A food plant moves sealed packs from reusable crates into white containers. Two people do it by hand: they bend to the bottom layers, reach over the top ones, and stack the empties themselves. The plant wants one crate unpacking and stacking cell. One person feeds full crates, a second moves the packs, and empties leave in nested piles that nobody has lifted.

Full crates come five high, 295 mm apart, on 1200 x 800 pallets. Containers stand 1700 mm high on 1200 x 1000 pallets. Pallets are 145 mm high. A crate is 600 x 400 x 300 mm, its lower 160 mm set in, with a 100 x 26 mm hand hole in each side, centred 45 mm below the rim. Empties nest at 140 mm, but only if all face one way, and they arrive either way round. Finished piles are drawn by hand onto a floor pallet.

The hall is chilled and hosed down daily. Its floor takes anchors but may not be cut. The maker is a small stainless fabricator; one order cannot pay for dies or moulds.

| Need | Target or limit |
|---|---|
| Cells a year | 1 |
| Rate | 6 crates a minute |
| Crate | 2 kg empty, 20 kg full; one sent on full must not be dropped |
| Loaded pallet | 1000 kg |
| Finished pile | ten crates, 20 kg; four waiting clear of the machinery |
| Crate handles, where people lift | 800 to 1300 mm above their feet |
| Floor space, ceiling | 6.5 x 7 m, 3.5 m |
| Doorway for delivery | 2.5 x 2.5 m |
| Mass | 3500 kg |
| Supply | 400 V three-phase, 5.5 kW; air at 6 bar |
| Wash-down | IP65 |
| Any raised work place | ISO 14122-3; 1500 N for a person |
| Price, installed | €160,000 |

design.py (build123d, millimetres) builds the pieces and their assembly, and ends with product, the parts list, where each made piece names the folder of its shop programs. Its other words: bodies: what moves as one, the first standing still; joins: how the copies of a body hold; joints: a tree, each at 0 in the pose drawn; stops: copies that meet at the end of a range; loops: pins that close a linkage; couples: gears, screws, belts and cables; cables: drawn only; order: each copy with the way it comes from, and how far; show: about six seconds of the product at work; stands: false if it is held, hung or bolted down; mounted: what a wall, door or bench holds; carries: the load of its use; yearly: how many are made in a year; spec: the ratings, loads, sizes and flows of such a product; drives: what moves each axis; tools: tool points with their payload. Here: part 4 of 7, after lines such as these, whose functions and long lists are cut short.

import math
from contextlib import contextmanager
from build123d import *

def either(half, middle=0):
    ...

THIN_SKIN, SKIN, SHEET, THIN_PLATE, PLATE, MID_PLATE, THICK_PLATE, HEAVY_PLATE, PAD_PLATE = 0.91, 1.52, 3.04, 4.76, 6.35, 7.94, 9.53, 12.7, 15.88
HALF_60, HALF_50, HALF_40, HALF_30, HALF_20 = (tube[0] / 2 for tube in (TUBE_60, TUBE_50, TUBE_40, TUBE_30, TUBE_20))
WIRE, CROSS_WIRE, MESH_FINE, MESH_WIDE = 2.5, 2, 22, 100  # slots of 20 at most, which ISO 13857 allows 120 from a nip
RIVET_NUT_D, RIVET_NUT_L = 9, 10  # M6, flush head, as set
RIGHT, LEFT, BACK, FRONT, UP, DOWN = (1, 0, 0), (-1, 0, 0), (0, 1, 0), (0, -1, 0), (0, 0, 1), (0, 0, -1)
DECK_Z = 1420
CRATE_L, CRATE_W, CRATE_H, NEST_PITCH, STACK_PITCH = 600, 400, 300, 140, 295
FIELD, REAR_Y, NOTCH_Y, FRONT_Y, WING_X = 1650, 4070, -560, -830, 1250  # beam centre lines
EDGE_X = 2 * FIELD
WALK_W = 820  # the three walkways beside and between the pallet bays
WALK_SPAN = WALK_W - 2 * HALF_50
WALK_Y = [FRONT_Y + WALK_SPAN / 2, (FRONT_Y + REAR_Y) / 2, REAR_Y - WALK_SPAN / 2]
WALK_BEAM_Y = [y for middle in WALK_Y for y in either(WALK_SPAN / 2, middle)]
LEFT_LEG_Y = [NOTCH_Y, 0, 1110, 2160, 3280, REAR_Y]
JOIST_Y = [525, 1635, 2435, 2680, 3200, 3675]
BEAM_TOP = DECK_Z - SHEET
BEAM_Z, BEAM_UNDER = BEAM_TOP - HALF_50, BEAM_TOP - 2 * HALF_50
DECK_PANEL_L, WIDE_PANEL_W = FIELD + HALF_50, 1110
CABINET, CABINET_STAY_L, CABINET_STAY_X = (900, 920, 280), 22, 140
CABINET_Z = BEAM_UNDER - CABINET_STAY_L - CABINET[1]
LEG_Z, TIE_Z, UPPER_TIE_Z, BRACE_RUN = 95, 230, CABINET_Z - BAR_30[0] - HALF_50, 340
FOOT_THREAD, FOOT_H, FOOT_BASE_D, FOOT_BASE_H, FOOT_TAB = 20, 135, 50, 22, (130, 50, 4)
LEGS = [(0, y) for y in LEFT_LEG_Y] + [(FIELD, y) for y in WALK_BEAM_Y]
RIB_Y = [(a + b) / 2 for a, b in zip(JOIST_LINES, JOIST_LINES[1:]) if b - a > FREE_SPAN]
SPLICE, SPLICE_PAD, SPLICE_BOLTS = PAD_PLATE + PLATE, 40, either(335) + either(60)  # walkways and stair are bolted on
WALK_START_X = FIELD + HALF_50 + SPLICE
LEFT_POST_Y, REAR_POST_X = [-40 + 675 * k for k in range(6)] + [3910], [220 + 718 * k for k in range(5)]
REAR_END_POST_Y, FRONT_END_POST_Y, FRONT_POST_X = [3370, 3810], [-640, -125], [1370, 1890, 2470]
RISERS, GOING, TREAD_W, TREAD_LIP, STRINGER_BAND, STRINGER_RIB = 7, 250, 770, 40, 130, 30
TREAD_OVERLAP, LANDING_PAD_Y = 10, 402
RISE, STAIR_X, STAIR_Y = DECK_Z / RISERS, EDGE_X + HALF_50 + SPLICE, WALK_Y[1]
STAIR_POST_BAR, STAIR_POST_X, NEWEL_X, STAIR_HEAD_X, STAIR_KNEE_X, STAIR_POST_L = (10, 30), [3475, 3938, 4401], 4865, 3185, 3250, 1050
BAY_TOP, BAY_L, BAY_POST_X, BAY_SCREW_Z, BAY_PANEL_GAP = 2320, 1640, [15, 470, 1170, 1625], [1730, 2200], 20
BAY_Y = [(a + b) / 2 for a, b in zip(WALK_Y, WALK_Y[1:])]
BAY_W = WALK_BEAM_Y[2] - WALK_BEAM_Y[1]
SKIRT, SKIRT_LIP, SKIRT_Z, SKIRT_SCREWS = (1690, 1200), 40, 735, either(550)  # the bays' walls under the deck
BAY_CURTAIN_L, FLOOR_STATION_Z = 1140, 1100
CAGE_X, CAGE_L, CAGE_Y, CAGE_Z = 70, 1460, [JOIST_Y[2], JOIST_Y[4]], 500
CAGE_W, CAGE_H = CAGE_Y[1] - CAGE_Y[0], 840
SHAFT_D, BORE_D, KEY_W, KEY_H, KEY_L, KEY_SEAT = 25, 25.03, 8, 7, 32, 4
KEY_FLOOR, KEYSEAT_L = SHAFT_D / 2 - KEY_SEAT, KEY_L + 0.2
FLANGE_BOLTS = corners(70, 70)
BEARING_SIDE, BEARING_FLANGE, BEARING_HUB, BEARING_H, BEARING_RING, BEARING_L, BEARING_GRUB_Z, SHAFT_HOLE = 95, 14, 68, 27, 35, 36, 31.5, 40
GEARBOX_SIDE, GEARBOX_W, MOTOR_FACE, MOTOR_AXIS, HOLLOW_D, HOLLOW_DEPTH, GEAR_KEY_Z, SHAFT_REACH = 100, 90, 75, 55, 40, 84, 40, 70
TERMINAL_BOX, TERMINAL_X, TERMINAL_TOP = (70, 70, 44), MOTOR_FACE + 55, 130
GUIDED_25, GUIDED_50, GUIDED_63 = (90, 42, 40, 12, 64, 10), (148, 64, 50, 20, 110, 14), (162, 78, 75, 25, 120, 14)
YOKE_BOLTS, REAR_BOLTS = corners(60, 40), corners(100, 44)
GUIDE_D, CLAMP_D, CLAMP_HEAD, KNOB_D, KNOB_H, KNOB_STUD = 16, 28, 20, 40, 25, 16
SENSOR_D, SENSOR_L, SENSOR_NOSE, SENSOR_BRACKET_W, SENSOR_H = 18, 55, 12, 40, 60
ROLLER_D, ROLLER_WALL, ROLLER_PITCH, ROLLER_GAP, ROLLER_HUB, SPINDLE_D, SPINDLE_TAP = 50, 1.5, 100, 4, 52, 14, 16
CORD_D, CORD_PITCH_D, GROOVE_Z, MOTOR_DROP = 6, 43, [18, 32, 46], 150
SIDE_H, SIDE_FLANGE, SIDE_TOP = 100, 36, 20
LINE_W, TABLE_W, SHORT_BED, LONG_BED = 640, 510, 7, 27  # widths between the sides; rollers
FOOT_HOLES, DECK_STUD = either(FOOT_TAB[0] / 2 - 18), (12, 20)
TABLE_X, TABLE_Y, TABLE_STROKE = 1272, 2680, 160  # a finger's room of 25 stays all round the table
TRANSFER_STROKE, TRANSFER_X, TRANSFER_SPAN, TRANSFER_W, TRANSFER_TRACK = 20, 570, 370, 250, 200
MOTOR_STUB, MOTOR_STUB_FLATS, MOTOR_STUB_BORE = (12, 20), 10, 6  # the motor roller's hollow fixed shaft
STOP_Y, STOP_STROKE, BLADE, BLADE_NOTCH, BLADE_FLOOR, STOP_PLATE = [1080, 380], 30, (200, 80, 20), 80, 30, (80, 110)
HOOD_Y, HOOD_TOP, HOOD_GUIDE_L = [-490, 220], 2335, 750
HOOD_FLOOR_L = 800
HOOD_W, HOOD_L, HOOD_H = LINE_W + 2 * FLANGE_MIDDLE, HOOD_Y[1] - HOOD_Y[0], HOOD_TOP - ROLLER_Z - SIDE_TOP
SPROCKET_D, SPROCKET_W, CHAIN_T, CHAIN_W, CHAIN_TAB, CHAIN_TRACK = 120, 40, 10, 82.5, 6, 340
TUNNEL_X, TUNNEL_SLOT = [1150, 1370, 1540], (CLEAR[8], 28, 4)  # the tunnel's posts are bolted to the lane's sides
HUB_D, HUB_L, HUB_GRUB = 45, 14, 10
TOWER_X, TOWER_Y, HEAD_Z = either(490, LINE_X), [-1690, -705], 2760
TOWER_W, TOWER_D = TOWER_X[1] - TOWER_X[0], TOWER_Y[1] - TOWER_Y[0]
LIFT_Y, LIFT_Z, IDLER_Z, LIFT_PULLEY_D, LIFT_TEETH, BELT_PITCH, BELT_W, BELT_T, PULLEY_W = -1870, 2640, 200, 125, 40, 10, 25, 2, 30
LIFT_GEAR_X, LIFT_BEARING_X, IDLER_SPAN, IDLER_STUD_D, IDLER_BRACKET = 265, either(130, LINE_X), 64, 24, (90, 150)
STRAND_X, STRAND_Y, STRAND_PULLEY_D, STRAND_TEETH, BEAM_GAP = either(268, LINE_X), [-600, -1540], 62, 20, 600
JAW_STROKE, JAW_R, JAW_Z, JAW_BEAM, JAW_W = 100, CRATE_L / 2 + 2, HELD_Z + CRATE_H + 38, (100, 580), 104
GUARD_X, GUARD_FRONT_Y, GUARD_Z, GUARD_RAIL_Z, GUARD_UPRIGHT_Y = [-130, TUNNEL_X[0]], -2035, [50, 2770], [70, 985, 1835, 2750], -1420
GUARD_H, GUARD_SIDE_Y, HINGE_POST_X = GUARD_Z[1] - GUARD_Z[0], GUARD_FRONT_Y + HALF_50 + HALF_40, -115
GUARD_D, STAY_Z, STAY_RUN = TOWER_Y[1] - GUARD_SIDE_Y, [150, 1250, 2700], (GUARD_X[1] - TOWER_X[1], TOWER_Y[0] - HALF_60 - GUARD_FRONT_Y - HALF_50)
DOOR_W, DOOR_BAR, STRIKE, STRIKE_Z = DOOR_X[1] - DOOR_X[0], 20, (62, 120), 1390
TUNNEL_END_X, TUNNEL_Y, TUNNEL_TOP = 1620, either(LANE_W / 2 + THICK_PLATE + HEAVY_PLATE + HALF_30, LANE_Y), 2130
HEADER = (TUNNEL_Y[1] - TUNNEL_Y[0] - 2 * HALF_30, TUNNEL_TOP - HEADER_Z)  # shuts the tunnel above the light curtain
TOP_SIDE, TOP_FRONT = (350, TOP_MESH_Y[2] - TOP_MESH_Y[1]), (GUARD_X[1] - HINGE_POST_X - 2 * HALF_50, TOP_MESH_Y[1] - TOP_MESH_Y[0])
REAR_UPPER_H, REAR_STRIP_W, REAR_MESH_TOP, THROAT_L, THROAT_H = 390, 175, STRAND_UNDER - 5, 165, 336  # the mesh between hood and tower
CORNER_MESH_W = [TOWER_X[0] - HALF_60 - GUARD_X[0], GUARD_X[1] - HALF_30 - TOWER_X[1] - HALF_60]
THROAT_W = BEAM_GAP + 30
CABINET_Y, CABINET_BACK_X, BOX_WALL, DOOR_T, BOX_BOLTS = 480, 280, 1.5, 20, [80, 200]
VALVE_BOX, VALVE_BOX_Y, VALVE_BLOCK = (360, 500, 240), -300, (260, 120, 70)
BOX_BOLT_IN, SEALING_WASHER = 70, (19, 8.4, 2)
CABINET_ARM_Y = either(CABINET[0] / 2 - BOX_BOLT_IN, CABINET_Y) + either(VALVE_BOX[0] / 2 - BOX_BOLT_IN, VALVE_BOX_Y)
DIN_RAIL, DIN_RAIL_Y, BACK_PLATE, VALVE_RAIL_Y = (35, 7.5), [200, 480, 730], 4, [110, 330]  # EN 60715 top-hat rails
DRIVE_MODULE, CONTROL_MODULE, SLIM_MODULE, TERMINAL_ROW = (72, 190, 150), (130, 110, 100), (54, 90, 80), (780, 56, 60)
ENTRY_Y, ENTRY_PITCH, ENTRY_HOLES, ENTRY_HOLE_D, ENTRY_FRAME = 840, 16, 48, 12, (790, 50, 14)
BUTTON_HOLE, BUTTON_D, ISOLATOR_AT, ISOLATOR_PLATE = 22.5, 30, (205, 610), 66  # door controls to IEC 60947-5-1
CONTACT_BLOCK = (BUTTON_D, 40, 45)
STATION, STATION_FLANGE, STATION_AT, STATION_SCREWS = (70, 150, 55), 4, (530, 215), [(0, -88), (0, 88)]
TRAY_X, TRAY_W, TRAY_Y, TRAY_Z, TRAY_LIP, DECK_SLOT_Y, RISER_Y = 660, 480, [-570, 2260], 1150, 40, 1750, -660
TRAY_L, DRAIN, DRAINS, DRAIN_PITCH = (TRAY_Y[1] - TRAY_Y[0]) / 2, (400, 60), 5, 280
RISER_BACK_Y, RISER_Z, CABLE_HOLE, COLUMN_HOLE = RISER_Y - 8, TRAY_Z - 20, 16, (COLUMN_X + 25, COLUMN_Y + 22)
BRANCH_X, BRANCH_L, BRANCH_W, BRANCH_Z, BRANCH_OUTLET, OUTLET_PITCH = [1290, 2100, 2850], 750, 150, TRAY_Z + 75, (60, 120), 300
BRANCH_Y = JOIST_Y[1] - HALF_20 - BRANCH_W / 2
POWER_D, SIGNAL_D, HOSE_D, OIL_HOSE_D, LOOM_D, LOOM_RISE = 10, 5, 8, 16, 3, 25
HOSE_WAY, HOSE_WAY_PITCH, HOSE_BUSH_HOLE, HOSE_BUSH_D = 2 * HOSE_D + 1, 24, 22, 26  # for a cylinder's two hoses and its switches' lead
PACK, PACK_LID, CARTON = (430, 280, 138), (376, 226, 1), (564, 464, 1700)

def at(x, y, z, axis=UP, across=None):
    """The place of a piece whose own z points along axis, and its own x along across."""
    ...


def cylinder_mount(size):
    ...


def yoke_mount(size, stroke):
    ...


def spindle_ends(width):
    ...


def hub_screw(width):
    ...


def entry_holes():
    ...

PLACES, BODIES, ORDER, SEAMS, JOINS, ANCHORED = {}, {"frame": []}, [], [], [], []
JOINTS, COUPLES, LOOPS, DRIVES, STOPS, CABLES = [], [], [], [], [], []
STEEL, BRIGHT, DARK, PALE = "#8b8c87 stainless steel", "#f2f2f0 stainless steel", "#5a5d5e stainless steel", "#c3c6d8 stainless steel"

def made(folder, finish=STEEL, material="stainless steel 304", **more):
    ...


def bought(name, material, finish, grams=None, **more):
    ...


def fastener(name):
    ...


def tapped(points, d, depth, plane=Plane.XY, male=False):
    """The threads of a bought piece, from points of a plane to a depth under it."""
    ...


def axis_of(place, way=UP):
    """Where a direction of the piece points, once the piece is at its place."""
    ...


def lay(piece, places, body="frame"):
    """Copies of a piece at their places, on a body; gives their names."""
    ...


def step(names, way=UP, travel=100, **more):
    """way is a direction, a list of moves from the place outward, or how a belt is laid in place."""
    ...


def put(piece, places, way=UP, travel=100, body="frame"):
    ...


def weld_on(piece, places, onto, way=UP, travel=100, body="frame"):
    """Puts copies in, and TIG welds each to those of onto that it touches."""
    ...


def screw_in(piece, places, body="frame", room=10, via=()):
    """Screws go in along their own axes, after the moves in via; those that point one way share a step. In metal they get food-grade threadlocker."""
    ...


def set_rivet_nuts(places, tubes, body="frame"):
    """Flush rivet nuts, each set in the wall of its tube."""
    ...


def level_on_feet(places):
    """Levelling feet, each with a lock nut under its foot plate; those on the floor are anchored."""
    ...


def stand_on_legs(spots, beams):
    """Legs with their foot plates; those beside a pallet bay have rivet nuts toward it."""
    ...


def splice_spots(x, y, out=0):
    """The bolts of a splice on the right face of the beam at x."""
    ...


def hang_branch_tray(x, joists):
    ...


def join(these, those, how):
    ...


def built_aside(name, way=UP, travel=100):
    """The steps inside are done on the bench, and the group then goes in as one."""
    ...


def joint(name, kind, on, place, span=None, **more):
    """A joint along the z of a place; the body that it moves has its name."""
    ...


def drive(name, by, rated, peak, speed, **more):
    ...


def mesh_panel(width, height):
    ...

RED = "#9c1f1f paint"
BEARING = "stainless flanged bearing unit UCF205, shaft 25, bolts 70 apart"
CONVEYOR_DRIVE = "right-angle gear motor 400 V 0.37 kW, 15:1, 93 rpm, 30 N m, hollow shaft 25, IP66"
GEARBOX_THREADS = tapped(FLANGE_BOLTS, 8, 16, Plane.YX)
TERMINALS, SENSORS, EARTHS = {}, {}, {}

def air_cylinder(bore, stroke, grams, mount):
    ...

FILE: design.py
def key_in(places, body):
    """A key in the x side of the shaft at each place."""
    return put("Key", [place * at(KEY_FLOOR, 0, 0, RIGHT, UP) for place in places], axis_of(places[0], RIGHT), 10, body)


def gearmotor(kind, place, wall, name, on="frame", turn=0, span=None, via=()):
    """Bolts a gearmotor, turned about its shaft, to a wall of that thickness; its hollow shaft is the joint of that name."""
    case = place * Rot(0, 0, turn)
    unit = lay(f"{kind} gearbox", [case], on) + lay(f"{kind} hollow shaft", [place], name)
    step(unit + lay(f"{kind} motor", [case], on), axis_of(place), SHAFT_REACH + 10)
    screw_in("Cap screw M8x20", [place * at(x, y, -wall, DOWN) for x, y in FLANGE_BOLTS], on, room=4, via=via)
    joint(name, "hinge", on, place, span)
    TERMINALS[name] = case * Pos(TERMINAL_X, 0, TERMINAL_TOP)
    return unit


def bearing(place, body, way, travel):
    step(lay("Bearing housing", [place]) + lay("Bearing ring", [place], body), way, travel)


def bolt_bearings(places, bolt="Bolt M10x25"):
    screw_in(bolt, [place * Pos(x, y, BEARING_FLANGE) for place in places for x, y in FLANGE_BOLTS], room=25)


def lock_bearings(places, body):
    screw_in("Set screw M6x6", [place * at(0, -SHAFT_D / 2 - 6, BEARING_GRUB_Z, FRONT) for place in places], body)


def earth_tab(name, place, onto):
    EARTHS[name] = place * Pos(0, 0, THICK_PLATE)
    weld_on("Earth tab", [place], onto, axis_of(place), 30)


def sensor_bracket(name, place, onto):
    """The sensor will look along the z of the place; its bracket stands on what lies SENSOR_H along -y."""
    SENSORS[name] = place
    weld_on("Sensor bracket", [place], onto, axis_of(place, BACK), 30)


LINE_ROLLER, TABLE_ROLLER = (f"stainless conveyor roller 50 x {width}, sealed bearings, three grooves, spindle tapped M8" for width in (LINE_W, TABLE_W))
MOTOR_ROLLER = f"motor roller 50 x {TRANSFER_W}, 24 V 50 W, gearbox 78:1, 6 N m, with its driver, hollow shaft M12 with flats"
FRICTION_ROLLER = f"stainless accumulating roller 50 x {LINE_W}, whose tube slips on its grooved head at 6% of its load, spindle tapped M8"
RETURN_ROLLER = f"stainless conveyor roller 50 x {TRANSFER_W}, sealed bearings, spindle tapped M8"
ROLLER_SPEED = 93 * 6  # degrees a second: 0.24 m/s


def spindle(name, width, grams):
    return bought(name, "stainless steel 304", STEEL, grams, threads=[thread for end in spindle_ends(width) for thread in tapped([(0, 0)], 8, SPINDLE_TAP, end)])


def bed_sides(bed, rollers, width):
    x, y = rollers * ROLLER_PITCH / 2, SIDE_TOP - SIDE_H / 2
    return [bed * at(x, y, 0, DOWN, LEFT), bed * Pos(x, y, width)]


def under_roller(bed, k):
    return bed * Pos((k + 0.5) * ROLLER_PITCH, -MOTOR_DROP)


def fit_rollers(name, kind, bed, count, width, driven, on="frame", via=()):
    """Gearmotor, rollers and round belts of one bed; the drive spreads both ways from the driven roller."""
    motor = under_roller(bed, driven) * at(0, 0, 0, DOWN, LEFT)
    unit = gearmotor("Conveyor", motor, PLATE, name, on)
    with built_aside(f"{name} pulley", axis_of(bed), 2 * SHAFT_REACH):
        pulley = put("Drive pulley", [motor], body=name)
        key_in([motor * Pos(0, 0, GEAR_KEY_Z)], name)
    screw_in("Bolt M8x35", [motor * Pos(0, 0, GEARBOX_W)], name)
    drive(name, unit, 30, 55, ROLLER_SPEED)
    places = [bed * Pos((k + 0.5) * ROLLER_PITCH, 0) for k in range(count)]
    turns = [f"{name} roller {k + 1}" for k in range(count)]
    shells = [lay(f"{kind} roller", [place], turn)[0] for place, turn in zip(places, turns)]
    heads = [lay("Friction head", [place], turn)[0] for place, turn in zip(places, turns) if kind == "Friction"]
    step(shells + heads + lay(f"{kind} spindle", places, on), [(0, 0, 55), *via])
    grooved = heads or shells
    screw_in("Bolt M8x16", [place * end * Pos(0, 0, SHEET) for place in places for end in (at(0, 0, 0, DOWN), Pos(0, 0, width))], on, room=25)
    links = lay("Roller belt", [place * Pos(0, 0, GROOVE_Z[1 + k % 2]) for k, place in enumerate(places[:-1])], on)
    first = lay("Motor belt", [under_roller(bed, driven) * at(0, 0, GROOVE_Z[0], UP, BACK)], on)
    step(links + first, "wound")  # laid round the rollers and butt welded
    for place, turn in zip(places, turns):
        joint(turn, "hinge", on, place)
    COUPLES.append({"follows": turns[driven], "drive": name, "between": [grooved[driven], pulley[0]], "belt": first[0]})
    for k, source in [(k, k + 1) for k in reversed(range(driven))] + [(k, k - 1) for k in range(driven + 1, count)]:
        COUPLES.append({"follows": turns[k], "drive": turns[source], "between": [grooved[k], grooved[source]], "belt": links[min(k, source)]})


def stand_cylinder(kind, place, name, out=0):
    """Bolts a lifting cylinder on its stand, with the yoke so far out."""
    unit = step(lay(f"{kind} cylinder", [place]) + lay(f"{kind} yoke", [place * Pos(0, 0, out)], name))
    screw_in("Bolt M8x20", [place * at(x, y, -MID_PLATE, DOWN) for x, y in REAR_BOLTS])
    return unit


VIOLET = "#b060b8 stainless steel"
LANE_DRIVE = "right-angle gear motor 400 V 0.37 kW, 70:1, 20 rpm, 110 N m, hollow shaft 25, IP66"


def key_on(piece, place, width, body, way, travel):
    """Slides a toothed wheel over its key, and locks it with its set screw."""
    key_in([place], body)
    wheel = put(piece, [place], way, travel, body)
    screw_in("Set screw M6x10", [place * at(0, -SHAFT_D / 2 - HUB_GRUB, (width + HUB_L) / 2, FRONT)], body)
    return wheel


LIFT_DRIVE = "right-angle gear motor 400 V 0.55 kW with 10 N m spring brake and multiturn encoder, 15:1, 93 rpm, 50 N m, hollow shaft 25, IP66"
HEAD_DRIVE = "parallel-shaft servo gear motor 400 W with holding brake and absolute encoder, 25:1, 30 N m, hollow shaft 25, IP66"
LIFT_IDLER, STRAND_IDLER = (f"idler pulley {d} x 30, flanged, on sealed ball bearings, spindle tapped M10" for d in (LIFT_PULLEY_D, STRAND_PULLEY_D))
JAWS_OPEN = {"front jaw": JAW_STROKE, "rear jaw": JAW_STROKE}
HINGE = "stainless weld-on bullet hinge 16 x 80, 70 kg a pair"


def scissor_lift(kg, finish="#a9a52e paint"):
    return bought("double scissor lift table 1000 kg, travel 1900, with hydraulic cylinder 100/56 x 400, hose-burst valve, limit switches and safety trip frame", "structural steel S355", finish, 1000 * kg)


CABINET_UNIT = "stainless control cabinet 900 x 920 x 300, IP66, with door, earth studs and strap, top-hat rails and cable entry frame with strain-relief grommets"
VALVE_UNIT = "stainless enclosure 360 x 500 x 260, IP66, with door, top-hat rails and grommets"
ISOLATOR = "main isolator switch 400 V 25 A, three poles, door mounted"
CONTROL_THREAD = [{"male": True, "d": BUTTON_HOLE - 0.2, "pitch": 1, "from": [0, 0, 0], "to": [0, 0, -DOOR_T]}]
UNIT_SIZES = {**dict.fromkeys(("Inverter", "Servo amplifier"), DRIVE_MODULE), **dict.fromkeys(("Power supply", "Controller"), CONTROL_MODULE),
              **dict.fromkeys(("Safety controller", "Contactor", "Safety contactor", "Circuit breaker"), SLIM_MODULE), "Terminal row": TERMINAL_ROW,
              "Isolator switch": (*SLIM_MODULE[:2], -SLIM_MODULE[2]), "Contact block": (*CONTACT_BLOCK[:2], -CONTACT_BLOCK[2])}
SHEATH, AIR_HOSE, EARTH_WIRE = "#3c3d3f rubber", "#2f6fb5 plastic", "#8fb52f plastic"
FREE_ENTRIES, FILLED_TO = entry_holes(), {"tray": TRAY_X - TRAY_W / 2 + 15, "branch": BRANCH_Y - BRANCH_OUTLET[1] / 2 + 6}


def module(name, grams, finish="grey plastic"):
    return bought(name, "PC-ABS V0", finish, grams)


def seal_bolts(piece, places):
    put("Sealing washer", places, axis_of(places[0]), 20)
    screw_in(piece, [place * Pos(0, 0, SEALING_WASHER[2]) for place in places])


def lay_cable(d, start, moves, onto=None, finish=SHEATH):
    """A cable from start, by moves such as ("x", 900), with a bend of over three diameters at each corner. onto: its last points, on a moving body."""
    points = [Vector(start)]
    for axis, value in moves:
        point = Vector(*(value if name == axis else old for name, old in zip("xyz", points[-1])))
        points += [point] * (point != points[-1])
    through = []
    for k, (a, b) in enumerate(zip(points, points[1:])):
        way = (b - a).normalized()
        through += [["frame", list(point), list(way)] for point in (a + way * 3.5 * d * (k > 0), b - way * 3.5 * d * (k < len(points) - 2))]
    CABLES.append({"d": d, "finish": finish, "through": through + (onto or [])})


def next_lane(tray, d):
    FILLED_TO[tray] += d + 1
    return FILLED_TO[tray] - d / 2


def mesh_gap(z):
    """The middle of that slot of the tower's mesh which lies at this height."""
    pitch = GUARD_H / math.ceil(GUARD_H / MESH_FINE)
    return GUARD_Z[0] + ((z - GUARD_Z[0]) // pitch + 0.5) * pitch


def from_cabinet(d, tray_end, moves, onto=None, finish=SHEATH):
    """From the terminal row through the entry frame into the tray, along it to tray_end, and on."""
    start = (CABINET_BACK_X - BACK_PLATE - TERMINAL_ROW[2] * 0.6, CABINET_Y - FREE_ENTRIES.pop()[0], CABINET_Z + DIN_RAIL_Y[2] + TERMINAL_ROW[1] / 2)
    lay_cable(d, start, [("z", CABINET_Z + ENTRY_Y), ("x", next_lane("tray", d)), ("z", TRAY_Z + 12), ("y", tray_end), *moves], onto, finish)


def by_branch(d, moves):
    """From the cabinet into the branch tray under the middle walkway, and on."""
    from_cabinet(d, next_lane("branch", d), [("z", BRANCH_Z + 12), *moves])


def from_valve_box(k, tray_end, moves, onto=None):
    start = (CABINET_BACK_X - BACK_PLATE - VALVE_BLOCK[2] / 2, VALVE_BOX_Y - k * HOSE_WAY_PITCH, CABINET_Z + VALVE_RAIL_Y[1] + VALVE_BLOCK[1] / 2)
    over = [("z", CABINET_Z + VALVE_BOX[1] - 40), ("x", CABINET_BACK_X + 80), ("z", CABINET_Z + ENTRY_Y), ("x", next_lane("tray", HOSE_D)), ("z", TRAY_Z + 12), ("y", tray_end)]
    lay_cable(HOSE_D, start, over + moves, onto, AIR_HOSE)


def into(point, order):
    """The moves that reach a point, along the axes in that order."""
    return [(axis, tuple(point)["xyz".index(axis)]) for axis in order]


def terminals(piece, side, x=0):
    """The upper or lower terminals of each copy of a unit in the cabinet, with that side."""
    _, height, depth = UNIT_SIZES[piece]
    return [((place * Pos(x, side * height / 2, depth / 2)).position, side) for place in PLACES[piece]]


def loom(starts, ends):
    """Wires inside the cabinet, which cross in front of the units."""
    for start, up in starts:
        for end, down in ends or terminals("Terminal row", -1, CABINET_Y - start.Y):
            lane = CABINET_BACK_X - DRIVE_MODULE[2] - 12 - len(CABLES) % 12 * 4
            levels = [start.Z + up * LOOM_RISE, end.Z + down * LOOM_RISE]
            if abs(levels[0] - levels[1]) < LOOM_RISE:
                levels = [max(levels) if up > 0 else min(levels)] * 2
            lay_cable(LOOM_D, start, [("z", levels[0]), ("x", lane), ("y", end.Y), ("z", levels[1]), *into(end, "xz")])


def plug_of(name):
    return (SENSORS[name] * Pos(0, 0, SENSOR_NOSE - SENSOR_L)).position


BLUE, MEAT_PACK, FIGURE = "#3f97e6 plastic", "sealed food pack with its lid", "operator figure 1750 high"


def load(name, finish, kg):
    return bought(name, "HDPE", finish, 1000 * kg, prop=True)


def convey(name, piece, place, way, travel, on="frame", after=None, way_in=UP):
    """A load that lies loose on a conveyor, which carries it that way."""
    copy = lay(piece, [place], name)
    joint(name, "slide", on, at(*place.position, way), (0, travel), loose=True, **({"after": after} if after else {}))
    return step(copy, way_in) if way_in else copy


def rolled(distance, d):
    """The degrees by which a wheel turns to carry a load so far."""
    return round(math.degrees(2 * distance / d))


def fill(holders, floors, body, piece="Pack pair", count=2):
    for holder, floor in zip(holders, floors):
        pack = step(lay(piece, [floor], body) + lay("Pack lid", [floor * Pos(0, 0, count * PACK[2])], body), UP, CRATE_H)
        join(pack[:1], [holder], "rests")


PIECES = {
    "Left beam": made("left_beam"),
    "Middle beam": made("middle_beam"),
    "Cross beam": made("cross_beam"),
    "Walkway beam": made("walkway_beam"),
    "Deck rib": made("deck_rib"),
    "Splice pad": made("splice_pad"),
    "Splice plate": made("splice_plate"),
    "Edge beam": made("edge_beam"),
    "Wing beam": made("wing_beam"),
    "Wing tie": made("wing_tie"),
    "Platform leg": made("platform_leg"),
    "Bay leg": made("bay_leg"),
    "Front tie": made("front_tie"),
    "Cabinet tie": made("cabinet_tie"),
    "Rear tie": made("rear_tie"),
    "Knee brace": made("knee_brace"),
    "Foot plate": made("foot_plate"),
    "Levelling foot": bought("stainless levelling foot M20 x 110 with anchor plate, 1500 kg", "stainless steel 304", STEEL, 620, threads=tapped([(0, 0)], FOOT_THREAD, FOOT_H - FOOT_BASE_H, Plane.XY.offset(FOOT_H), male=True)),
    "Deck panel": made("deck_panel", BRIGHT),
    "Slotted deck panel": made("slotted_deck_panel"),
    "Walkway panel": made("deck_panel", DARK),
    "Wide deck panel": made("wide_deck_panel", DARK),
    "Wing deck panel": made("wing_deck_panel", DARK),
    "Post pad": made("post_pad"),
    "Post foot": made("post_foot"),
    "Rail post": made("rail_post"),
    "Left handrail": made("left_handrail"),
    "Rear handrail": made("rear_handrail"),
    "Front handrail": made("front_handrail"),
    "Rail cap": made("rail_cap"),
    "Rail spigot": made("rail_spigot"),
    "Small cap": made("small_cap"),
    "Left knee rail": made("left_knee_rail"),
    "Rear knee rail": made("rear_knee_rail"),
    "Front knee rail": made("front_knee_rail"),
    "End knee rail": made("end_knee_rail"),
    "Knee rail elbow": made("knee_rail_elbow"),
    "Left toe board": made("left_toe_board"),
    "Rear toe board": made("rear_toe_board"),
    "Front toe board": made("front_toe_board"),
    "End toe board": made("end_toe_board"),
    "Stringer": made("stringer"),
    "Tread": made("tread", BRIGHT),
    "Stair sole": made("stair_sole"),
    "Stair post": made("stair_post"),
    "Newel post": made("newel_post"),
    "Newel cap": made("newel_cap"),
    "Landing post": made("landing_post"),
    "Stair handrail": made("stair_handrail"),
    "Stair knee rail": made("stair_knee_rail"),
    "Bay post": made("bay_post"),
    "Bay corner post": made("bay_corner_post"),
    "Bay side rail": made("bay_side_rail", BRIGHT),
    "Bay end rail": made("bay_end_rail"),
    "Rail seat": made("rail_seat"),
    "Bay side panel": made("bay_side_panel", DARK),
    "Bay end panel": made("bay_end_panel", DARK),
    "Loader end panel": made("loader_end_panel", DARK),
    "Bay skirt": made("bay_skirt", DARK),
    "Bay end mesh": mesh_panel(BAY_W, SKIRT[1]),
    "Cage hanger": made("cage_hanger", PALE),
    "Cage side rail": made("cage_side_rail", PALE),
    "Cage end rail": made("cage_end_rail", PALE),
    "Cage side mesh": mesh_panel(CAGE_L, CAGE_H),
    "Cage end mesh": mesh_panel(CAGE_W, CAGE_H),
    "Cage floor mesh": mesh_panel(CAGE_W, CAGE_L),
    "Key": bought("parallel key DIN6885 A 8 x 7 x 32, stainless", "stainless steel 316", STEEL),
    "Washer M6": fastener("ISO7089 M6"),
    "Nut M20": fastener("ISO4032 M20"),
    "Rivet nut M6": bought("stainless rivet nut M6, knurled, flush head, for a 9 hole", "stainless steel 304", STEEL, 4, threads=tapped([(0, 0)], 6, RIVET_NUT_L)),
    "Earth tab": made("earth_tab"),
    "Screw tab": made("earth_tab"),
    "Ring lug": bought("ring terminal M6 for 6 mm2, with serrated washer", "copper", "zinc steel", 3),
    "Cable bush": bought("push-in grommet, EPDM, for a 16 hole", "rubber", "black rubber", 2),
    "Hose bush": bought(f"push-in grommet, EPDM, for a {HOSE_BUSH_HOLE} hole", "rubber", "black rubber", 3),
    "Bearing housing": bought(BEARING, "stainless steel", PALE, 700),
    "Bearing ring": bought(BEARING, "stainless steel", STEEL, 110, threads=tapped([(0, BEARING_GRUB_Z)], 6, 5, Plane.XZ.offset(BEARING_RING / 2))),
    "Conveyor gearbox": bought(CONVEYOR_DRIVE, "aluminium", RED, 2200, threads=GEARBOX_THREADS),
    "Conveyor motor": bought(CONVEYOR_DRIVE, "aluminium", "#565c5e paint", 5200),
    "Conveyor hollow shaft": bought(CONVEYOR_DRIVE, "stainless steel", STEEL, 900),
    "Star knob": bought("star knob 40, M8x16 stud, DIN 6336", "PA6 with a stainless stud", "#77787a plastic", 24, threads=tapped([(0, 0)], 8, KNOB_STUD, male=True)),
    "Sensor bracket": made("sensor_bracket"),
    "Long conveyor side": made("long_conveyor_side"),
    "Short conveyor side": made("short_conveyor_side"),
    "Conveyor tie": made("conveyor_tie"),
    "Table tie": made("table_tie"),
    "Conveyor leg": made("conveyor_leg"),
    "Leg pad": made("leg_pad"),
    "Foot pad": made("foot_pad"),
    "Weld stud": bought("stainless weld stud M12 x 20, ISO 13918", "stainless steel 304", STEEL, 16, threads=tapped([(0, 0)], DECK_STUD[0], DECK_STUD[1] - 2, Plane.XY.offset(DECK_STUD[1]), male=True)),
    "Motor plate": made("motor_plate"),
    "End guide": made("end_guide", PALE),
    "End flare": made("end_flare", PALE),
    "Corner stop": made("corner_stop"),
    "Corner gusset": made("corner_gusset"),
    "Table guide": made("table_guide"),
    "Table gusset": made("table_gusset"),
    "Transfer stand": made("transfer_stand"),
    "Table stand": made("table_stand"),
    "Stand plate": made("stand_plate"),
    "Table plate": made("table_plate"),
    "Table column": made("table_column"),
    "Stop plate": made("stop_plate"),
    "Stop blade": made("stop_blade", "white plastic", "acetal (POM)"),
    "Transfer cassette": made("transfer_cassette"),
    "Transfer wheel": made("transfer_wheel", "#d9dbe6 plastic", "acetal (POM)"),
    "Drive pulley": made("drive_pulley"),
    "Line roller": bought(LINE_ROLLER, "stainless steel 304", PALE, 1250),
    "Line spindle": spindle(LINE_ROLLER, LINE_W, 600),
    "Friction head": bought(FRICTION_ROLLER, "PA6", "#55585a plastic", 130),
    "Friction roller": bought(FRICTION_ROLLER, "stainless steel 304", PALE, 1120),
    "Friction spindle": spindle(FRICTION_ROLLER, LINE_W, 600),
    "Table roller": bought(TABLE_ROLLER, "stainless steel 304", PALE, 1020),
    "Table spindle": spindle(TABLE_ROLLER, TABLE_W, 480),
    "Motor roller": bought(MOTOR_ROLLER, "stainless steel 304", PALE, 700),
    "Motor spindle": bought(MOTOR_ROLLER, "stainless steel 304", STEEL, 900, threads=tapped([(0, 0)], *MOTOR_STUB, male=True) + tapped([(0, 0)], 8, SPINDLE_TAP, Plane.XY.offset(TRANSFER_W))),
    "Return roller": bought(RETURN_ROLLER, "stainless steel 304", PALE, 550),
    "Return spindle": spindle(RETURN_ROLLER, TRANSFER_W, 240),
    "Roller belt": bought("round drive belt 6 mm, 300 long for 12% stretch, butt welded in place", "TPU", "#2f6fb5 plastic", 11, flexible=True),
    "Motor belt": bought("round drive belt 6 mm, 390 long for 12% stretch, butt welded in place", "TPU", "#2f6fb5 plastic", 14, flexible=True),
    "Transfer belt": bought("elastic flat belt 16 x 2.5, 1240 long, butt welded in place", "TPU", "#d9dbe6 plastic", 60, flexible=True),
    "Stop cylinder": air_cylinder(25, STOP_STROKE, 750, cylinder_mount(GUIDED_25)),
    "Stop yoke": air_cylinder(25, STOP_STROKE, 380, yoke_mount(GUIDED_25, STOP_STROKE)),
    "Transfer cylinder": air_cylinder(50, TRANSFER_STROKE, 1800, cylinder_mount(GUIDED_50)),
    "Transfer yoke": air_cylinder(50, TRANSFER_STROKE, 1200, yoke_mount(GUIDED_50, TRANSFER_STROKE)),
    "Table cylinder": air_cylinder(63, TABLE_STROKE, 6200, cylinder_mount(GUIDED_63)),
    "Table yoke": air_cylinder(63, TABLE_STROKE, 3600, yoke_mount(GUIDED_63, TABLE_STROKE)),
    "Line clamp post": made("line_clamp_post"),
    "Line guide": made("line_guide", BRIGHT),
    "Line guide stub": made("line_guide_stub"),
    "Hood guide": made("hood_guide", BRIGHT),
    "Hood guide stub": made("hood_guide_stub"),
    "Hood post": made("hood_post"),
    "Hood bow": made("hood_bow", BRIGHT),
    "Hood rail": made("hood_rail", BRIGHT),
    "Hood roof mesh": mesh_panel(HOOD_L, HOOD_W),
    "Hood side mesh": mesh_panel(HOOD_L, HOOD_H),
    "Hood floor mesh": mesh_panel(HOOD_FLOOR_L, HOOD_W),
    "Bench leg": made("bench_leg"),
    "Flap post": made("flap_post"),
    "Flap post cap": made("flap_post_cap"),
    "Flap ear": made("flap_ear"),
    "Flap pin": made("flap_pin"),
    "Flap stop": made("flap_stop"),
    "Bench rail": made("bench_rail"),
    "Bench tie": made("bench_tie"),
    "Bench top": made("bench_top", "white plastic", "HDPE"),
    "Lane front side": made("lane_front_side"),
    "Lane rear side": made("lane_rear_side"),
    "Lane tail side": made("lane_tail_side"),
    "Take up plate": made("take_up_plate"),
    "Jack lug": made("jack_lug"),
    "Lane tie": made("lane_tie"),
    "Return hanger": made("return_hanger"),
    "Return rod": made("return_rod"),
    "Chain carrier": made("chain_carrier"),
    "Wear strip": made("wear_strip", "white plastic", "HDPE"),
    "Lane drive shaft": made("lane_drive_shaft"),
    "Lane return shaft": made("lane_return_shaft"),
    "Sprocket": bought("stainless sprocket for roller chain 08A, 30 teeth, bore 25 with keyway", "stainless steel 304", STEEL, 3400, threads=tapped(*hub_screw(SPROCKET_W))),
    "Lane chain": bought("plate-top chain: stainless roller chain 08A, 564 links, working load 1800 N, with acetal plates 82.5 wide", "acetal (POM)", "#55585a plastic", 6500),
    "Lane gearbox": bought(LANE_DRIVE, "aluminium", RED, 2400, threads=GEARBOX_THREADS),
    "Lane motor": bought(LANE_DRIVE, "aluminium", "#565c5e paint", 5200),
    "Lane hollow shaft": bought(LANE_DRIVE, "stainless steel", STEEL, 900),
    "Base plate": made("base_plate", DARK),
    "Fence post": made("fence_post"),
    "Post cap": made("post_cap"),
    "Bright cap": made("post_cap", BRIGHT),
    "Fence bar": made("fence_bar"),
    "Fence upright": made("fence_upright"),
    "Fence clamp post": made("fence_clamp_post", VIOLET),
    "Fence guide": made("fence_guide", VIOLET),
    "Fence guide stub": made("fence_guide_stub", VIOLET),
    "Muting stay": made("muting_stay", VIOLET),
    "Fence knob": bought("star knob 40, M8x16 stud, DIN 6336, violet", "PA6 with a stainless stud", "#d07ad0 plastic", 24, threads=tapped([(0, 0)], 8, KNOB_STUD, male=True)),
    "Stand top": made("stand_top"),
    "Stand leg": made("stand_leg"),
    "Stand pad": made("stand_pad"),
    "Tower post": made("tower_post"),
    "Tower beam": made("tower_beam"),
    "Tower rear rail": made("tower_rear_rail", DARK),
    "Tower side rail": made("tower_side_rail"),
    "Head plate": made("head_plate", BRIGHT),
    "Head lip": made("head_lip"),
    "Gearmotor hanger": made("gearmotor_hanger"),
    "Bearing hanger": made("bearing_hanger"),
    "Idler shelf": made("idler_shelf"),
    "Idler bracket": made("idler_bracket"),
    "Shelf cheek": made("shelf_cheek"),
    "Rod socket": made("rod_socket"),
    "Guide rod": made("guide_rod", PALE),
    "Buffer": bought("rubber stop ring 50 x 29 x 25", "rubber EPDM", "black rubber", 30),
    "Carriage plate": made("carriage_plate"),
    "Fork arm": made("fork_arm", BRIGHT),
    "Tine": made("tine"),
    "Guide block": made("guide_block", "aluminium", "aluminium 6061-T6"),
    "Guide bush": made("guide_bush", "#3f9b45 plastic", "acetal (POM)"),
    "Belt backing": made("belt_backing"),
    "Belt clamp": bought("toothed clamp plate for T10 x 25 belt, 200 x 50 x 15, eight holes", "aluminium", "aluminium", 360),
    "Lift shaft": made("lift_shaft"),
    "Lift pulley": bought("timing pulley T10, 40 teeth, 25 wide, flanged, bore 25 with keyway", "aluminium", "#aab0c0 aluminium", 1000, threads=tapped(*hub_screw(PULLEY_W))),
    "Lift belt": bought("timing belt T10, 25 wide, stainless cords, cut to 5280", "TPU", "#aab0c0 plastic", 600, flexible=True),
    "Lift idler": bought(LIFT_IDLER, "aluminium", "#aab0c0 aluminium", 980),
    "Lift idler stud": bought(LIFT_IDLER, "stainless steel", STEEL, 230, threads=tapped([(0, 0)], 10, IDLER_SPAN, Plane.XY.offset(IDLER_SPAN / 2))),
    "Lift gearbox": bought(LIFT_DRIVE, "aluminium", RED, 2400, threads=GEARBOX_THREADS),
    "Lift motor": bought(LIFT_DRIVE, "aluminium", RED, 9500),
    "Lift hollow shaft": bought(LIFT_DRIVE, "stainless steel", STEEL, 900),
    "Strand arm": made("strand_arm"),
    "Left strand beam": made("left_strand_beam"),
    "Right strand beam": made("right_strand_beam"),
    "Crate stop": made("crate_stop"),
    "Drive cover": made("drive_cover"),
    "Slider bed": made("slider_bed", "#9a3fb0 plastic", "HDPE"),
    "Strand shaft": made("strand_shaft"),
    "Strand pulley": bought("timing pulley T10, 20 teeth, 25 wide, flanged, bore 25 with keyway", "aluminium", "aluminium", 230, threads=tapped(*hub_screw(PULLEY_W))),
    "Strand belt": bought("timing belt T10, 25 wide, 2080 long, with pin lock joint", "TPU", "#b04cc0 plastic", 230, flexible=True),
    "Strand idler": bought(STRAND_IDLER, "PA6", "#9a3fb0 plastic", 110),
    "Strand idler stud": bought(STRAND_IDLER, "stainless steel", STEEL, 170, threads=tapped([(0, 0)], 10, (IDLER_SPAN + PULLEY_W) / 2, Plane.XY.offset(IDLER_SPAN / 2))),
    "Mount post": made("mount_post"),
    "Mount plate": made("mount_plate"),
    "Sensor mast": made("sensor_mast"),
    "Head gearbox": bought(HEAD_DRIVE, "aluminium", "#c4c4e6 paint", 3600, threads=GEARBOX_THREADS),
    "Head motor": bought(HEAD_DRIVE, "aluminium", "#c4c4e6 paint", 3000),
    "Head hollow shaft": bought(HEAD_DRIVE, "stainless steel", STEEL, 900),
    "Head spindle": made("head_spindle"),
    "Home flag": made("home_flag", PALE),
    "Head hub": made("head_hub"),
    "Jaw beam": made("jaw_beam"),
    "Hose hanger": made("hose_hanger"),
    "Jaw plate": made("jaw_plate"),
    "Jaw finger": made("jaw_finger", "#b02a2a plastic", "acetal (POM)"),
    "Jaw cylinder": air_cylinder(25, JAW_STROKE, 820, cylinder_mount(GUIDED_25)),
    "Jaw yoke": air_cylinder(25, JAW_STROKE, 410, yoke_mount(GUIDED_25, JAW_STROKE)),
    "Guard post": made("guard_post"),
    "Door post": made("door_post"),
    "Guard rail": made("guard_rail"),
    "Guard upright": made("guard_upright"),
    "Right guard rail": made("right_guard_rail"),
    "Left stand off": made("left_stand_off"),
    "Right stand off": made("right_stand_off"),
    "Guard stay": made("guard_stay", BRIGHT),
    "Tunnel post": made("tunnel_post"),
    "Curtain post": made("curtain_post"),
    "Tunnel rail": made("tunnel_rail"),
    "Tunnel bow": made("tunnel_bow"),
    "Muting post": made("muting_post"),
    "Muting arm": made("muting_arm"),
    "Door stile": made("door_stile"),
    "Door bar": made("door_bar"),
    "Door strike": made("door_strike"),
    "Lock pad": made("lock_pad"),
    "Tunnel pad": made("tunnel_pad"),
    "Hinge pin half": bought(HINGE, "stainless steel 304", BRIGHT, 80),
    "Hinge socket half": bought(HINGE, "stainless steel 304", BRIGHT, 50),
    "Door mesh": mesh_panel(DOOR_W - 2 * HALF_30, GUARD_H),
    "Left mesh": mesh_panel(GUARD_D, GUARD_RAIL_Z[2] - GUARD_RAIL_Z[0]),
    "Guard pane": made("guard_pane", "clear", "PETG"),
    "Pane pad": made("tunnel_pad"),
    "Rear mesh": mesh_panel(TOWER_W, REAR_MESH_TOP - GUARD_Z[0]),
    "Rear strip mesh": mesh_panel(REAR_STRIP_W, HOOD_TOP - REAR_MESH_TOP),
    "Rear upper mesh": mesh_panel(TOWER_W, REAR_UPPER_H),
    "Throat side mesh": mesh_panel(THROAT_L, THROAT_H),
    "Throat roof mesh": mesh_panel(THROAT_L, THROAT_W),
    "Right upper mesh": mesh_panel(GUARD_D - HALF_40, GUARD_Z[1] - TUNNEL_TOP),
    "Right lower mesh": mesh_panel(TUNNEL_Y[0] - HALF_50 - GUARD_FRONT_Y, TUNNEL_TOP - GUARD_Z[0]),
    "Right rear mesh": mesh_panel(TOWER_Y[1] - HALF_40 - TUNNEL_Y[1], TUNNEL_TOP - GUARD_Z[0]),
    "Left corner mesh": mesh_panel(CORNER_MESH_W[0], GUARD_H - MESH_FINE),
    "Right corner mesh": mesh_panel(CORNER_MESH_W[1], GUARD_H - MESH_FINE),
    "Tunnel side mesh": mesh_panel(TUNNEL_END_X - TUNNEL_X[0], TUNNEL_TOP - GUARD_Z[0]),
    "Tunnel header mesh": mesh_panel(*HEADER),
    "Tunnel roof mesh": mesh_panel(TUNNEL_Y[1] - TUNNEL_Y[0], TUNNEL_END_X - TUNNEL_X[0] - HALF_40),
    "Top side mesh": mesh_panel(*TOP_SIDE),
    "Top front mesh": mesh_panel(*TOP_FRONT),
    "Lift bed": scissor_lift(95),
    "Lower inner scissor": scissor_lift(50),
    "Lower outer scissor": scissor_lift(36),
    "Upper inner scissor": scissor_lift(36),
    "Upper outer scissor": scissor_lift(36),
    "Lift table": scissor_lift(100),
    "Trip frame": scissor_lift(5, "aluminium"),
    "Lift switch box": scissor_lift(1, "grey paint"),
    "Ram barrel": scissor_lift(22, "grey paint"),
    "Ram rod": scissor_lift(16, "chrome"),
    "Power pack": bought("hydraulic power pack 400 V 2.2 kW, 180 bar, with relief, check and lowering valves", "steel", "grey paint", 38000),
    "Cabinet stay": made("cabinet_stay"),
    "Sealing washer": bought("stainless sealing washer M8 x 19 with bonded EPDM", "stainless steel 304", STEEL, 3),
    "Cabinet arm": made("cabinet_arm", DARK),
    "Cable tray": made("cable_tray"),
    "Riser tray": made("riser_tray"),
    "Branch tray": made("branch_tray"),
    "Tray hanger": made("tray_hanger"),
    "Nut M6": fastener("ISO4032 M6"),
    "Nut M8": fastener("ISO4032 M8"),
    "Nut M12": fastener("ISO4032 M12"),
    "Cabinet": bought(CABINET_UNIT, "stainless steel 304", "#85878a stainless steel", 48000),
    "Cabinet door": bought(CABINET_UNIT, "stainless steel 304", "#c9ccca stainless steel", 11000),
    "Valve box": bought(VALVE_UNIT, "stainless steel 304", STEEL, 9500),
    "Valve box door": bought(VALVE_UNIT, "stainless steel 304", STEEL, 2500),
    "Valve terminal": module("valve terminal 24 V, six 5/2 valves, rail clip", 1900, "#5f8f62 plastic"),
    "Air unit": module("air filter, regulator 6 bar and 24 V dump valve, G1/2, rail clip", 1400),
    "Inverter": module("frequency inverter 400 V 0.75 kW 2.2 A with braking resistor, safe torque off and brake output, rail clip", 1400),
    "Servo amplifier": module("servo amplifier 400 V 0.4 kW, 4 A peak, with safe torque off and brake output, rail clip", 1600),
    "Power supply": module("power supply 400 V to 24 V 10 A with electronic fuses, rail clip", 1100),
    "Controller": module("programmable controller 24 V, 48 inputs, 24 outputs, rail clip", 700),
    "Safety controller": module("safety controller 24 V, 32 safe inputs, 4 safe outputs of 2 A, with muting, PL d, rail clip", 400, "yellow plastic"),
    "Contactor": module("contactor 400 V 9 A with overload relay and mirror contact, 24 V coil, rail clip", 500),
    "Safety contactor": module("safety contactor 400 V 12 A, three poles, with mirror contact, 24 V coil, rail clip", 350),
    "Circuit breaker": module("circuit breaker 400 V 16 A, three poles, rail clip", 380),
    "Terminal row": module("row of spring terminal blocks 4 mm2 with earth terminals, rail clip", 1300),
    "Isolator handle": bought(ISOLATOR, "PA6", "red plastic", 60),
    "Isolator plate": bought(ISOLATOR, "PA6", "yellow plastic", 20),
    "Isolator switch": bought(ISOLATOR, "PA6", "black plastic", 180),
    "Key switch": bought("key selector switch head 22 mm", "PA6", "black plastic", 50, threads=CONTROL_THREAD),
    "Pilot lamp": bought("pilot lamp head 22 mm, white, 24 V", "PC", "white plastic", 20, threads=CONTROL_THREAD),
    "Start button": bought("push button head 22 mm, green", "PA6", "green plastic", 20, threads=CONTROL_THREAD),
    "Stop button": bought("emergency stop head 22 mm, mushroom 32, twist release", "PA6", "red plastic", 40, threads=CONTROL_THREAD),
    "Contact block": bought("ring nut and contact block for 22 mm controls, 24 V 3 A", "PA6", "black plastic", 30, threads=[{**CONTROL_THREAD[0], "male": False}]),
    "Stop station": bought("control station with emergency stop, two NC contacts, and raise and lower selector, IP66", "PC", "#c9cac6 plastic", 380),
    "Photocell": bought("photoelectric sensor M18 x 1 with background suppression, 24 V PNP, M12 plug, IP69K", "stainless steel 316", STEEL, 70, threads=tapped([(0, 0)], SENSOR_D, SENSOR_NOSE, Plane.XY.offset(SENSOR_NOSE), male=True)),
    "Light curtain": bought("safety light curtain bar, type 4, 1500 high, 24 V", "aluminium", "#c2bd2a paint", 1900),
    "Bay curtain": bought("safety light curtain, sender and receiver in one bar, type 4, 1100 high, 24 V", "aluminium", "#c2bd2a paint", 1400),
    "Bay mirror": bought("passive mirror bar for a safety light curtain, 1100 high", "aluminium", "#c2bd2a paint", 1100),
    "Door interlock": bought("coded safety switch with guard lock, holds 2000 N, 24 V, two channels", "PBT", "#c9cac6 plastic", 250),
    "Door keeper": bought("coded keeper for the guard lock", "PBT", "#c9cac6 plastic", 90),
    "Crate": load("stack-and-nest crate 600 x 400 x 300", BLUE, 2),
    "Crate pile": load("ten nested crates 600 x 400", BLUE, 20),
    "Crate stack": load("five stacked crates 600 x 400", BLUE, 10),
    "Carton stack": load("stack of white containers 564 x 464", "#dfe2e4 plastic", 8),
    "Pack": load(MEAT_PACK, "#d40f14 plastic", 9),
    "Pack pair": load(MEAT_PACK, "#d40f14 plastic", 18),
    "Pack lid": load(MEAT_PACK, "white plastic", 0.05),
    "Pallet": load("plastic pallet 1200 x 1000", "#b9b7d0 plastic", 15),
    "Euro pallet": load("plastic pallet 1200 x 800", "#b9b7d0 plastic", 12),
    "Figure legs": load(FIGURE, "#b4b9c6 plastic", 28),
    "Figure body": load(FIGURE, "#b8770f plastic", 40),
    "Figure hand": load(FIGURE, "#c9cedb plastic", 0.5),
    "Figure head": load(FIGURE, "#c9cedb plastic", 5),
    "Figure hair": load(FIGURE, "black plastic", 0.2),
    "Bolt M8x16": fastener("ISO4017 M8x16"),
    "Bolt M8x20": fastener("ISO4017 M8x20"),
    "Bolt M8x25": fastener("ISO4017 M8x25"),
    "Bolt M8x35": fastener("ISO4017 M8x35"),
    "Bolt M8x45": fastener("ISO4017 M8x45"),
    "Bolt M10x25": fastener("ISO4017 M10x25"),
    "Bolt M10x35": fastener("ISO4017 M10x35"),
    "Bolt M12x20": fastener("ISO4017 M12x20"),
    "Cap screw M6x10": fastener("ISO4762 M6x10"),
    "Cap screw M6x16": fastener("ISO4762 M6x16"),
    "Cap screw M6x20": fastener("ISO4762 M6x20"),
    "Cap screw M6x30": fastener("ISO4762 M6x30"),
    "Cap screw M6x40": fastener("ISO4762 M6x40"),
    "Cap screw M6x55": fastener("ISO4762 M6x55"),
    "Cap screw M8x20": fastener("ISO4762 M8x20"),
    "Cap screw M8x25": fastener("ISO4762 M8x25"),
    "Button screw M6x10": fastener("ISO7380 M6x10"),
    "Sunk screw M6x20": fastener("ISO10642 M6x20"),
    "Sunk screw M6x25": fastener("ISO10642 M6x25"),
    "Set screw M6x6": fastener("ISO4026 M6x6"),
    "Set screw M6x10": fastener("ISO4026 M6x10"),
    "Set screw M6x16": fastener("ISO4026 M6x16"),
    "Set screw M8x10": fastener("ISO4026 M8x10"),
}

# -------------------- Places, joins and joints, in the order of assembly --------------------

# The cell travels as bolted modules: main deck (1.7 x 4.95 m), three walkways, stair, guardrails, conveyor, lane and tower

# Main deck
with built_aside("platform frame"):
    beams = put("Middle beam", [at(FIELD, FRONT_Y - HALF_50, BEAM_Z, BACK)])
    joists = weld_on("Cross beam", [at(HALF_50, y, BEAM_Z, RIGHT) for y in LEFT_LEG_Y + JOIST_Y], beams)
    beams = beams + weld_on("Left beam", [at(0, NOTCH_Y - HALF_50, BEAM_Z, BACK)], joists)
    ribs = weld_on("Deck rib", [at(HALF_50, y, BEAM_Z, RIGHT) for y in RIB_Y], beams)
    weld_on("Splice pad", [spot for y in WALK_Y for spot in splice_spots(FIELD, y)], beams, RIGHT)
    beams = beams + weld_on("Wing beam", [at(WING_X - HALF_50, FRONT_Y, BEAM_Z, RIGHT)], beams)
    beams = beams + weld_on("Wing tie", [at(WING_X, FRONT_Y + HALF_50, BEAM_Z, BACK)], beams + joists)
    for way, spots in ((BACK, [(0, REAR_Y), (FIELD, REAR_Y)]), (FRONT, [(0, NOTCH_Y), (FIELD, FRONT_Y)])):
        weld_on("Post cap", [at(x, y + way[1] * HALF_50, BEAM_Z, way) for x, y in spots], beams, way)
    legs = stand_on_legs(LEGS, beams)
    cabinet_ties = weld_on("Front tie", [at(0, LEFT_LEG_Y[0] + HALF_50, z, BACK) for z in (TIE_Z, UPPER_TIE_Z)], legs, LEFT)
    cabinet_ties = cabinet_ties + weld_on("Cabinet tie", [at(0, LEFT_LEG_Y[1] + HALF_50, z, BACK) for z in (TIE_Z, UPPER_TIE_Z)], legs, LEFT)
    weld_on("Rear tie", [at(0, LEFT_LEG_Y[4] + HALF_50, TIE_Z, BACK)], legs, LEFT)
    weld_on("Knee brace", [at(HALF_50 + BRACE_RUN / 2, y, BEAM_UNDER - BRACE_RUN / 2, (1, 0, 1), (1, 0, -1)) for y in LEFT_LEG_Y]
            + [at(0, LEFT_LEG_Y[2] + HALF_50 + BRACE_RUN / 2, BEAM_UNDER - BRACE_RUN / 2, (0, 1, 1), (0, 1, -1))], legs + joists + beams, DOWN)
    weld_on("Cabinet arm", [at(-HALF_50, y, CABINET_Z - HALF_30, RIGHT, UP) for y in CABINET_ARM_Y], cabinet_ties)
    hangers = weld_on("Tray hanger", [at(x, y, TRAY_Z) for x in either(TRAY_W / 2 + HALF_20, TRAY_X) for y in LEFT_LEG_Y[:4]], joists, DOWN)
    for y in (TRAY_Y[0], TRAY_Y[0] + TRAY_L):
        weld_on("Cable tray", [at(TRAY_X, y, TRAY_Z, UP, BACK)], hangers, DOWN)
    weld_on("Riser tray", [at(TRAY_X, RISER_BACK_Y, RISER_Z, BACK, UP)], joists, FRONT)
    hang_branch_tray(BRANCH_X[0], joists)
    weld_on("Bay end mesh", [at(FIELD - HALF_50, y + BAY_W / 2, SKIRT_Z - SKIRT[1] / 2, LEFT, FRONT) for y in BAY_Y], legs, LEFT, 30)
    weld_on("Cabinet stay", [at(CABINET_STAY_X, JOIST_Y[0], BEAM_UNDER, DOWN)], joists, DOWN)
    earth_tab("platform", at(TRAY_X + TRAY_W, LEFT_LEG_Y[0], BEAM_UNDER, DOWN, LEFT), joists)
    level_on_feet([at(x, y, 0, UP, BACK if y in LEFT_LEG_Y[2:4] else RIGHT) for x, y in LEGS])

# Its sheets are welded from below along both edges of each joist, and to a rib in each wide field
deck = []
for k, piece in enumerate(("Deck panel", "Deck panel", "Slotted deck panel")):
    deck = deck + weld_on(piece, [at(FIELD - DECK_PANEL_L / 2, WALK_Y[2] - k * WALK_W, BEAM_TOP)], joists + ribs + beams[:2])
for k in (0.5, 1.5):
    deck = deck + weld_on("Wide deck panel", [at(FIELD - DECK_PANEL_L / 2, NOTCH_Y - HALF_50 + k * WIDE_PANEL_W, BEAM_TOP)], joists + ribs + beams[:2])
deck = deck + weld_on("Wing deck panel", [at((FIELD + WING_X - HALF_50) / 2, (NOTCH_Y + FRONT_Y) / 2 - HALF_50, BEAM_TOP)], beams)

# Walkways
walkways = []
for name, y in zip(("front walkway", "middle walkway", "rear walkway"), WALK_Y):
    with built_aside(name, RIGHT):
        plate = put("Splice plate", [at(WALK_START_X - PLATE, y, BEAM_Z, RIGHT)])
        bearers = weld_on("Walkway beam", [at(WALK_START_X, side, BEAM_Z, RIGHT) for side in (y, *either(WALK_SPAN / 2, y))], plate, RIGHT)
        edge = weld_on("Edge beam", [at(EDGE_X, y - WALK_W / 2, BEAM_Z, BACK)], bearers, RIGHT)
        for way in (FRONT, BACK):
            weld_on("Post cap", [at(EDGE_X, y + way[1] * WALK_W / 2, BEAM_Z, way)], edge, way)
        legs = legs + stand_on_legs([(EDGE_X, side) for side in either(WALK_SPAN / 2, y)], edge)
        if y == STAIR_Y:
            weld_on("Splice pad", splice_spots(EDGE_X, y), edge, RIGHT)
            for x in BRANCH_X[1:]:
                hang_branch_tray(x, bearers)
        walkways += weld_on("Walkway panel", [at(FIELD + DECK_PANEL_L / 2, y, BEAM_TOP)], bearers + edge)
        level_on_feet([at(EDGE_X, side, 0) for side in either(WALK_SPAN / 2, y)])
    screw_in("Bolt M12x20", splice_spots(FIELD, y, SPLICE), via=[(0, 0, -100), (0, -WALK_W, 0)])
left_posts = [at(0, y, DECK_Z) for y in LEFT_POST_Y]
rear_posts = [at(x, REAR_Y, DECK_Z, UP, BACK) for x in REAR_POST_X] + [at(EDGE_X, y, DECK_Z) for y in REAR_END_POST_Y]
front_posts = [at(x, FRONT_Y, DECK_Z, UP, BACK) for x in FRONT_POST_X] + [at(EDGE_X, y, DECK_Z) for y in FRONT_END_POST_Y]
rail_posts = left_posts + rear_posts + front_posts
weld_on("Post pad", [post for post in rail_posts if post.position.X < FIELD], deck)
weld_on("Post pad", [post for post in rail_posts if post.position.X > FIELD], walkways)
floor_stations = [at(EDGE_X + HALF_50, y, FLOOR_STATION_Z, RIGHT) for y in (WALK_BEAM_Y[1], WALK_BEAM_Y[4])]
weld_on("Screw tab", [place * Pos(*hole) for place in floor_stations for hole in STATION_SCREWS], legs, RIGHT)

# Cage under the loading station
cage = weld_on("Cage hanger", [at(x, y, CAGE_Z) for x in (CAGE_X, CAGE_X + CAGE_L) for y in CAGE_Y], joists, DOWN)
cage_sides = weld_on("Cage side rail", [at(CAGE_X + HALF_30, y, CAGE_Z + HALF_30, RIGHT) for y in CAGE_Y] + [at(CAGE_X + HALF_30, CAGE_Y[1], CAGE_Z + CAGE_H / 2, RIGHT)], cage, BACK)
weld_on("Cage end rail", [at(x, CAGE_Y[0] + HALF_30, CAGE_Z + HALF_30, BACK) for x in (CAGE_X, CAGE_X + CAGE_L)], cage, DOWN)
weld_on("Cage side mesh", [at(CAGE_X, CAGE_Y[0] - HALF_30, CAGE_Z + HALF_30, FRONT)], cage, FRONT)
weld_on("Cage side mesh", [at(CAGE_X + CAGE_L, CAGE_Y[1] + HALF_30, CAGE_Z + HALF_30, BACK, LEFT)], cage, DOWN)
weld_on("Cage end mesh", [at(CAGE_X - HALF_30, CAGE_Y[1], CAGE_Z + HALF_30, LEFT, FRONT)], cage, LEFT, 30)
weld_on("Cage floor mesh", [at(CAGE_X, CAGE_Y[0], CAGE_Z, DOWN, BACK)], cage_sides, DOWN)

# Frames round the pallet bays
bay_rails = []
for y in BAY_Y:
    near, far = either(BAY_W / 2, y)
    plain = [at(FIELD + x, side, DECK_Z, UP, way) for x in BAY_POST_X[1:] for side, way in ((near, RIGHT), (far, LEFT))]
    ends = [at(FIELD + HALF_30, near, DECK_Z, UP, FRONT), at(FIELD + HALF_30, far, DECK_Z, UP, LEFT)]
    posts = weld_on("Bay post", plain, walkways) + weld_on("Bay corner post", ends, walkways)
    for places, tubes, way in ((plain + ends, posts, FRONT), (ends, posts[-2:], RIGHT)):
        set_rivet_nuts([place * at(way[0] * HALF_30, way[1] * HALF_30, z - DECK_Z, way) for z in BAY_SCREW_Z for place in places], tubes * len(BAY_SCREW_Z))
    rails = weld_on("Bay side rail", [at(FIELD, side, BAY_TOP - HALF_30, RIGHT) for side in (near, far)], posts)
    weld_on("Small cap", [at(FIELD + BAY_L, side, BAY_TOP - HALF_30, RIGHT) for side in (near, far)], rails)
    sensor_bracket(f"top layer {len(bay_rails) // 2 + 1}", at(FIELD + BAY_POST_X[1], far, BAY_TOP + SENSOR_H, FRONT), rails)
    bay_rails += rails
    seats = [at(FIELD + HALF_30, side, BAY_TOP - 2 * HALF_30, DOWN) for side in either(BAY_W / 2 - 2 * HALF_30, y)]
    weld_on("Rail seat", seats, posts, LEFT)
    with built_aside(f"bay end rail {len(bay_rails) // 2}"):
        set_rivet_nuts(seats, put("Bay end rail", [at(FIELD + HALF_30, far - HALF_30, BAY_TOP - HALF_30, FRONT)]))
    screw_in("Cap screw M6x20", [seat * Pos(0, 0, THICK_PLATE) for seat in seats])

# Stair: bolted to the middle walkway, and by its handrails to the bay frames
stair_rail_y = either(TREAD_W / 2 + PLATE + HALF_30, STAIR_Y)
landings = [at(STAIR_HEAD_X, y, BAY_TOP, UP, BACK) for y in either(LANDING_PAD_Y, STAIR_Y)]
weld_on("Post pad", landings, bay_rails)
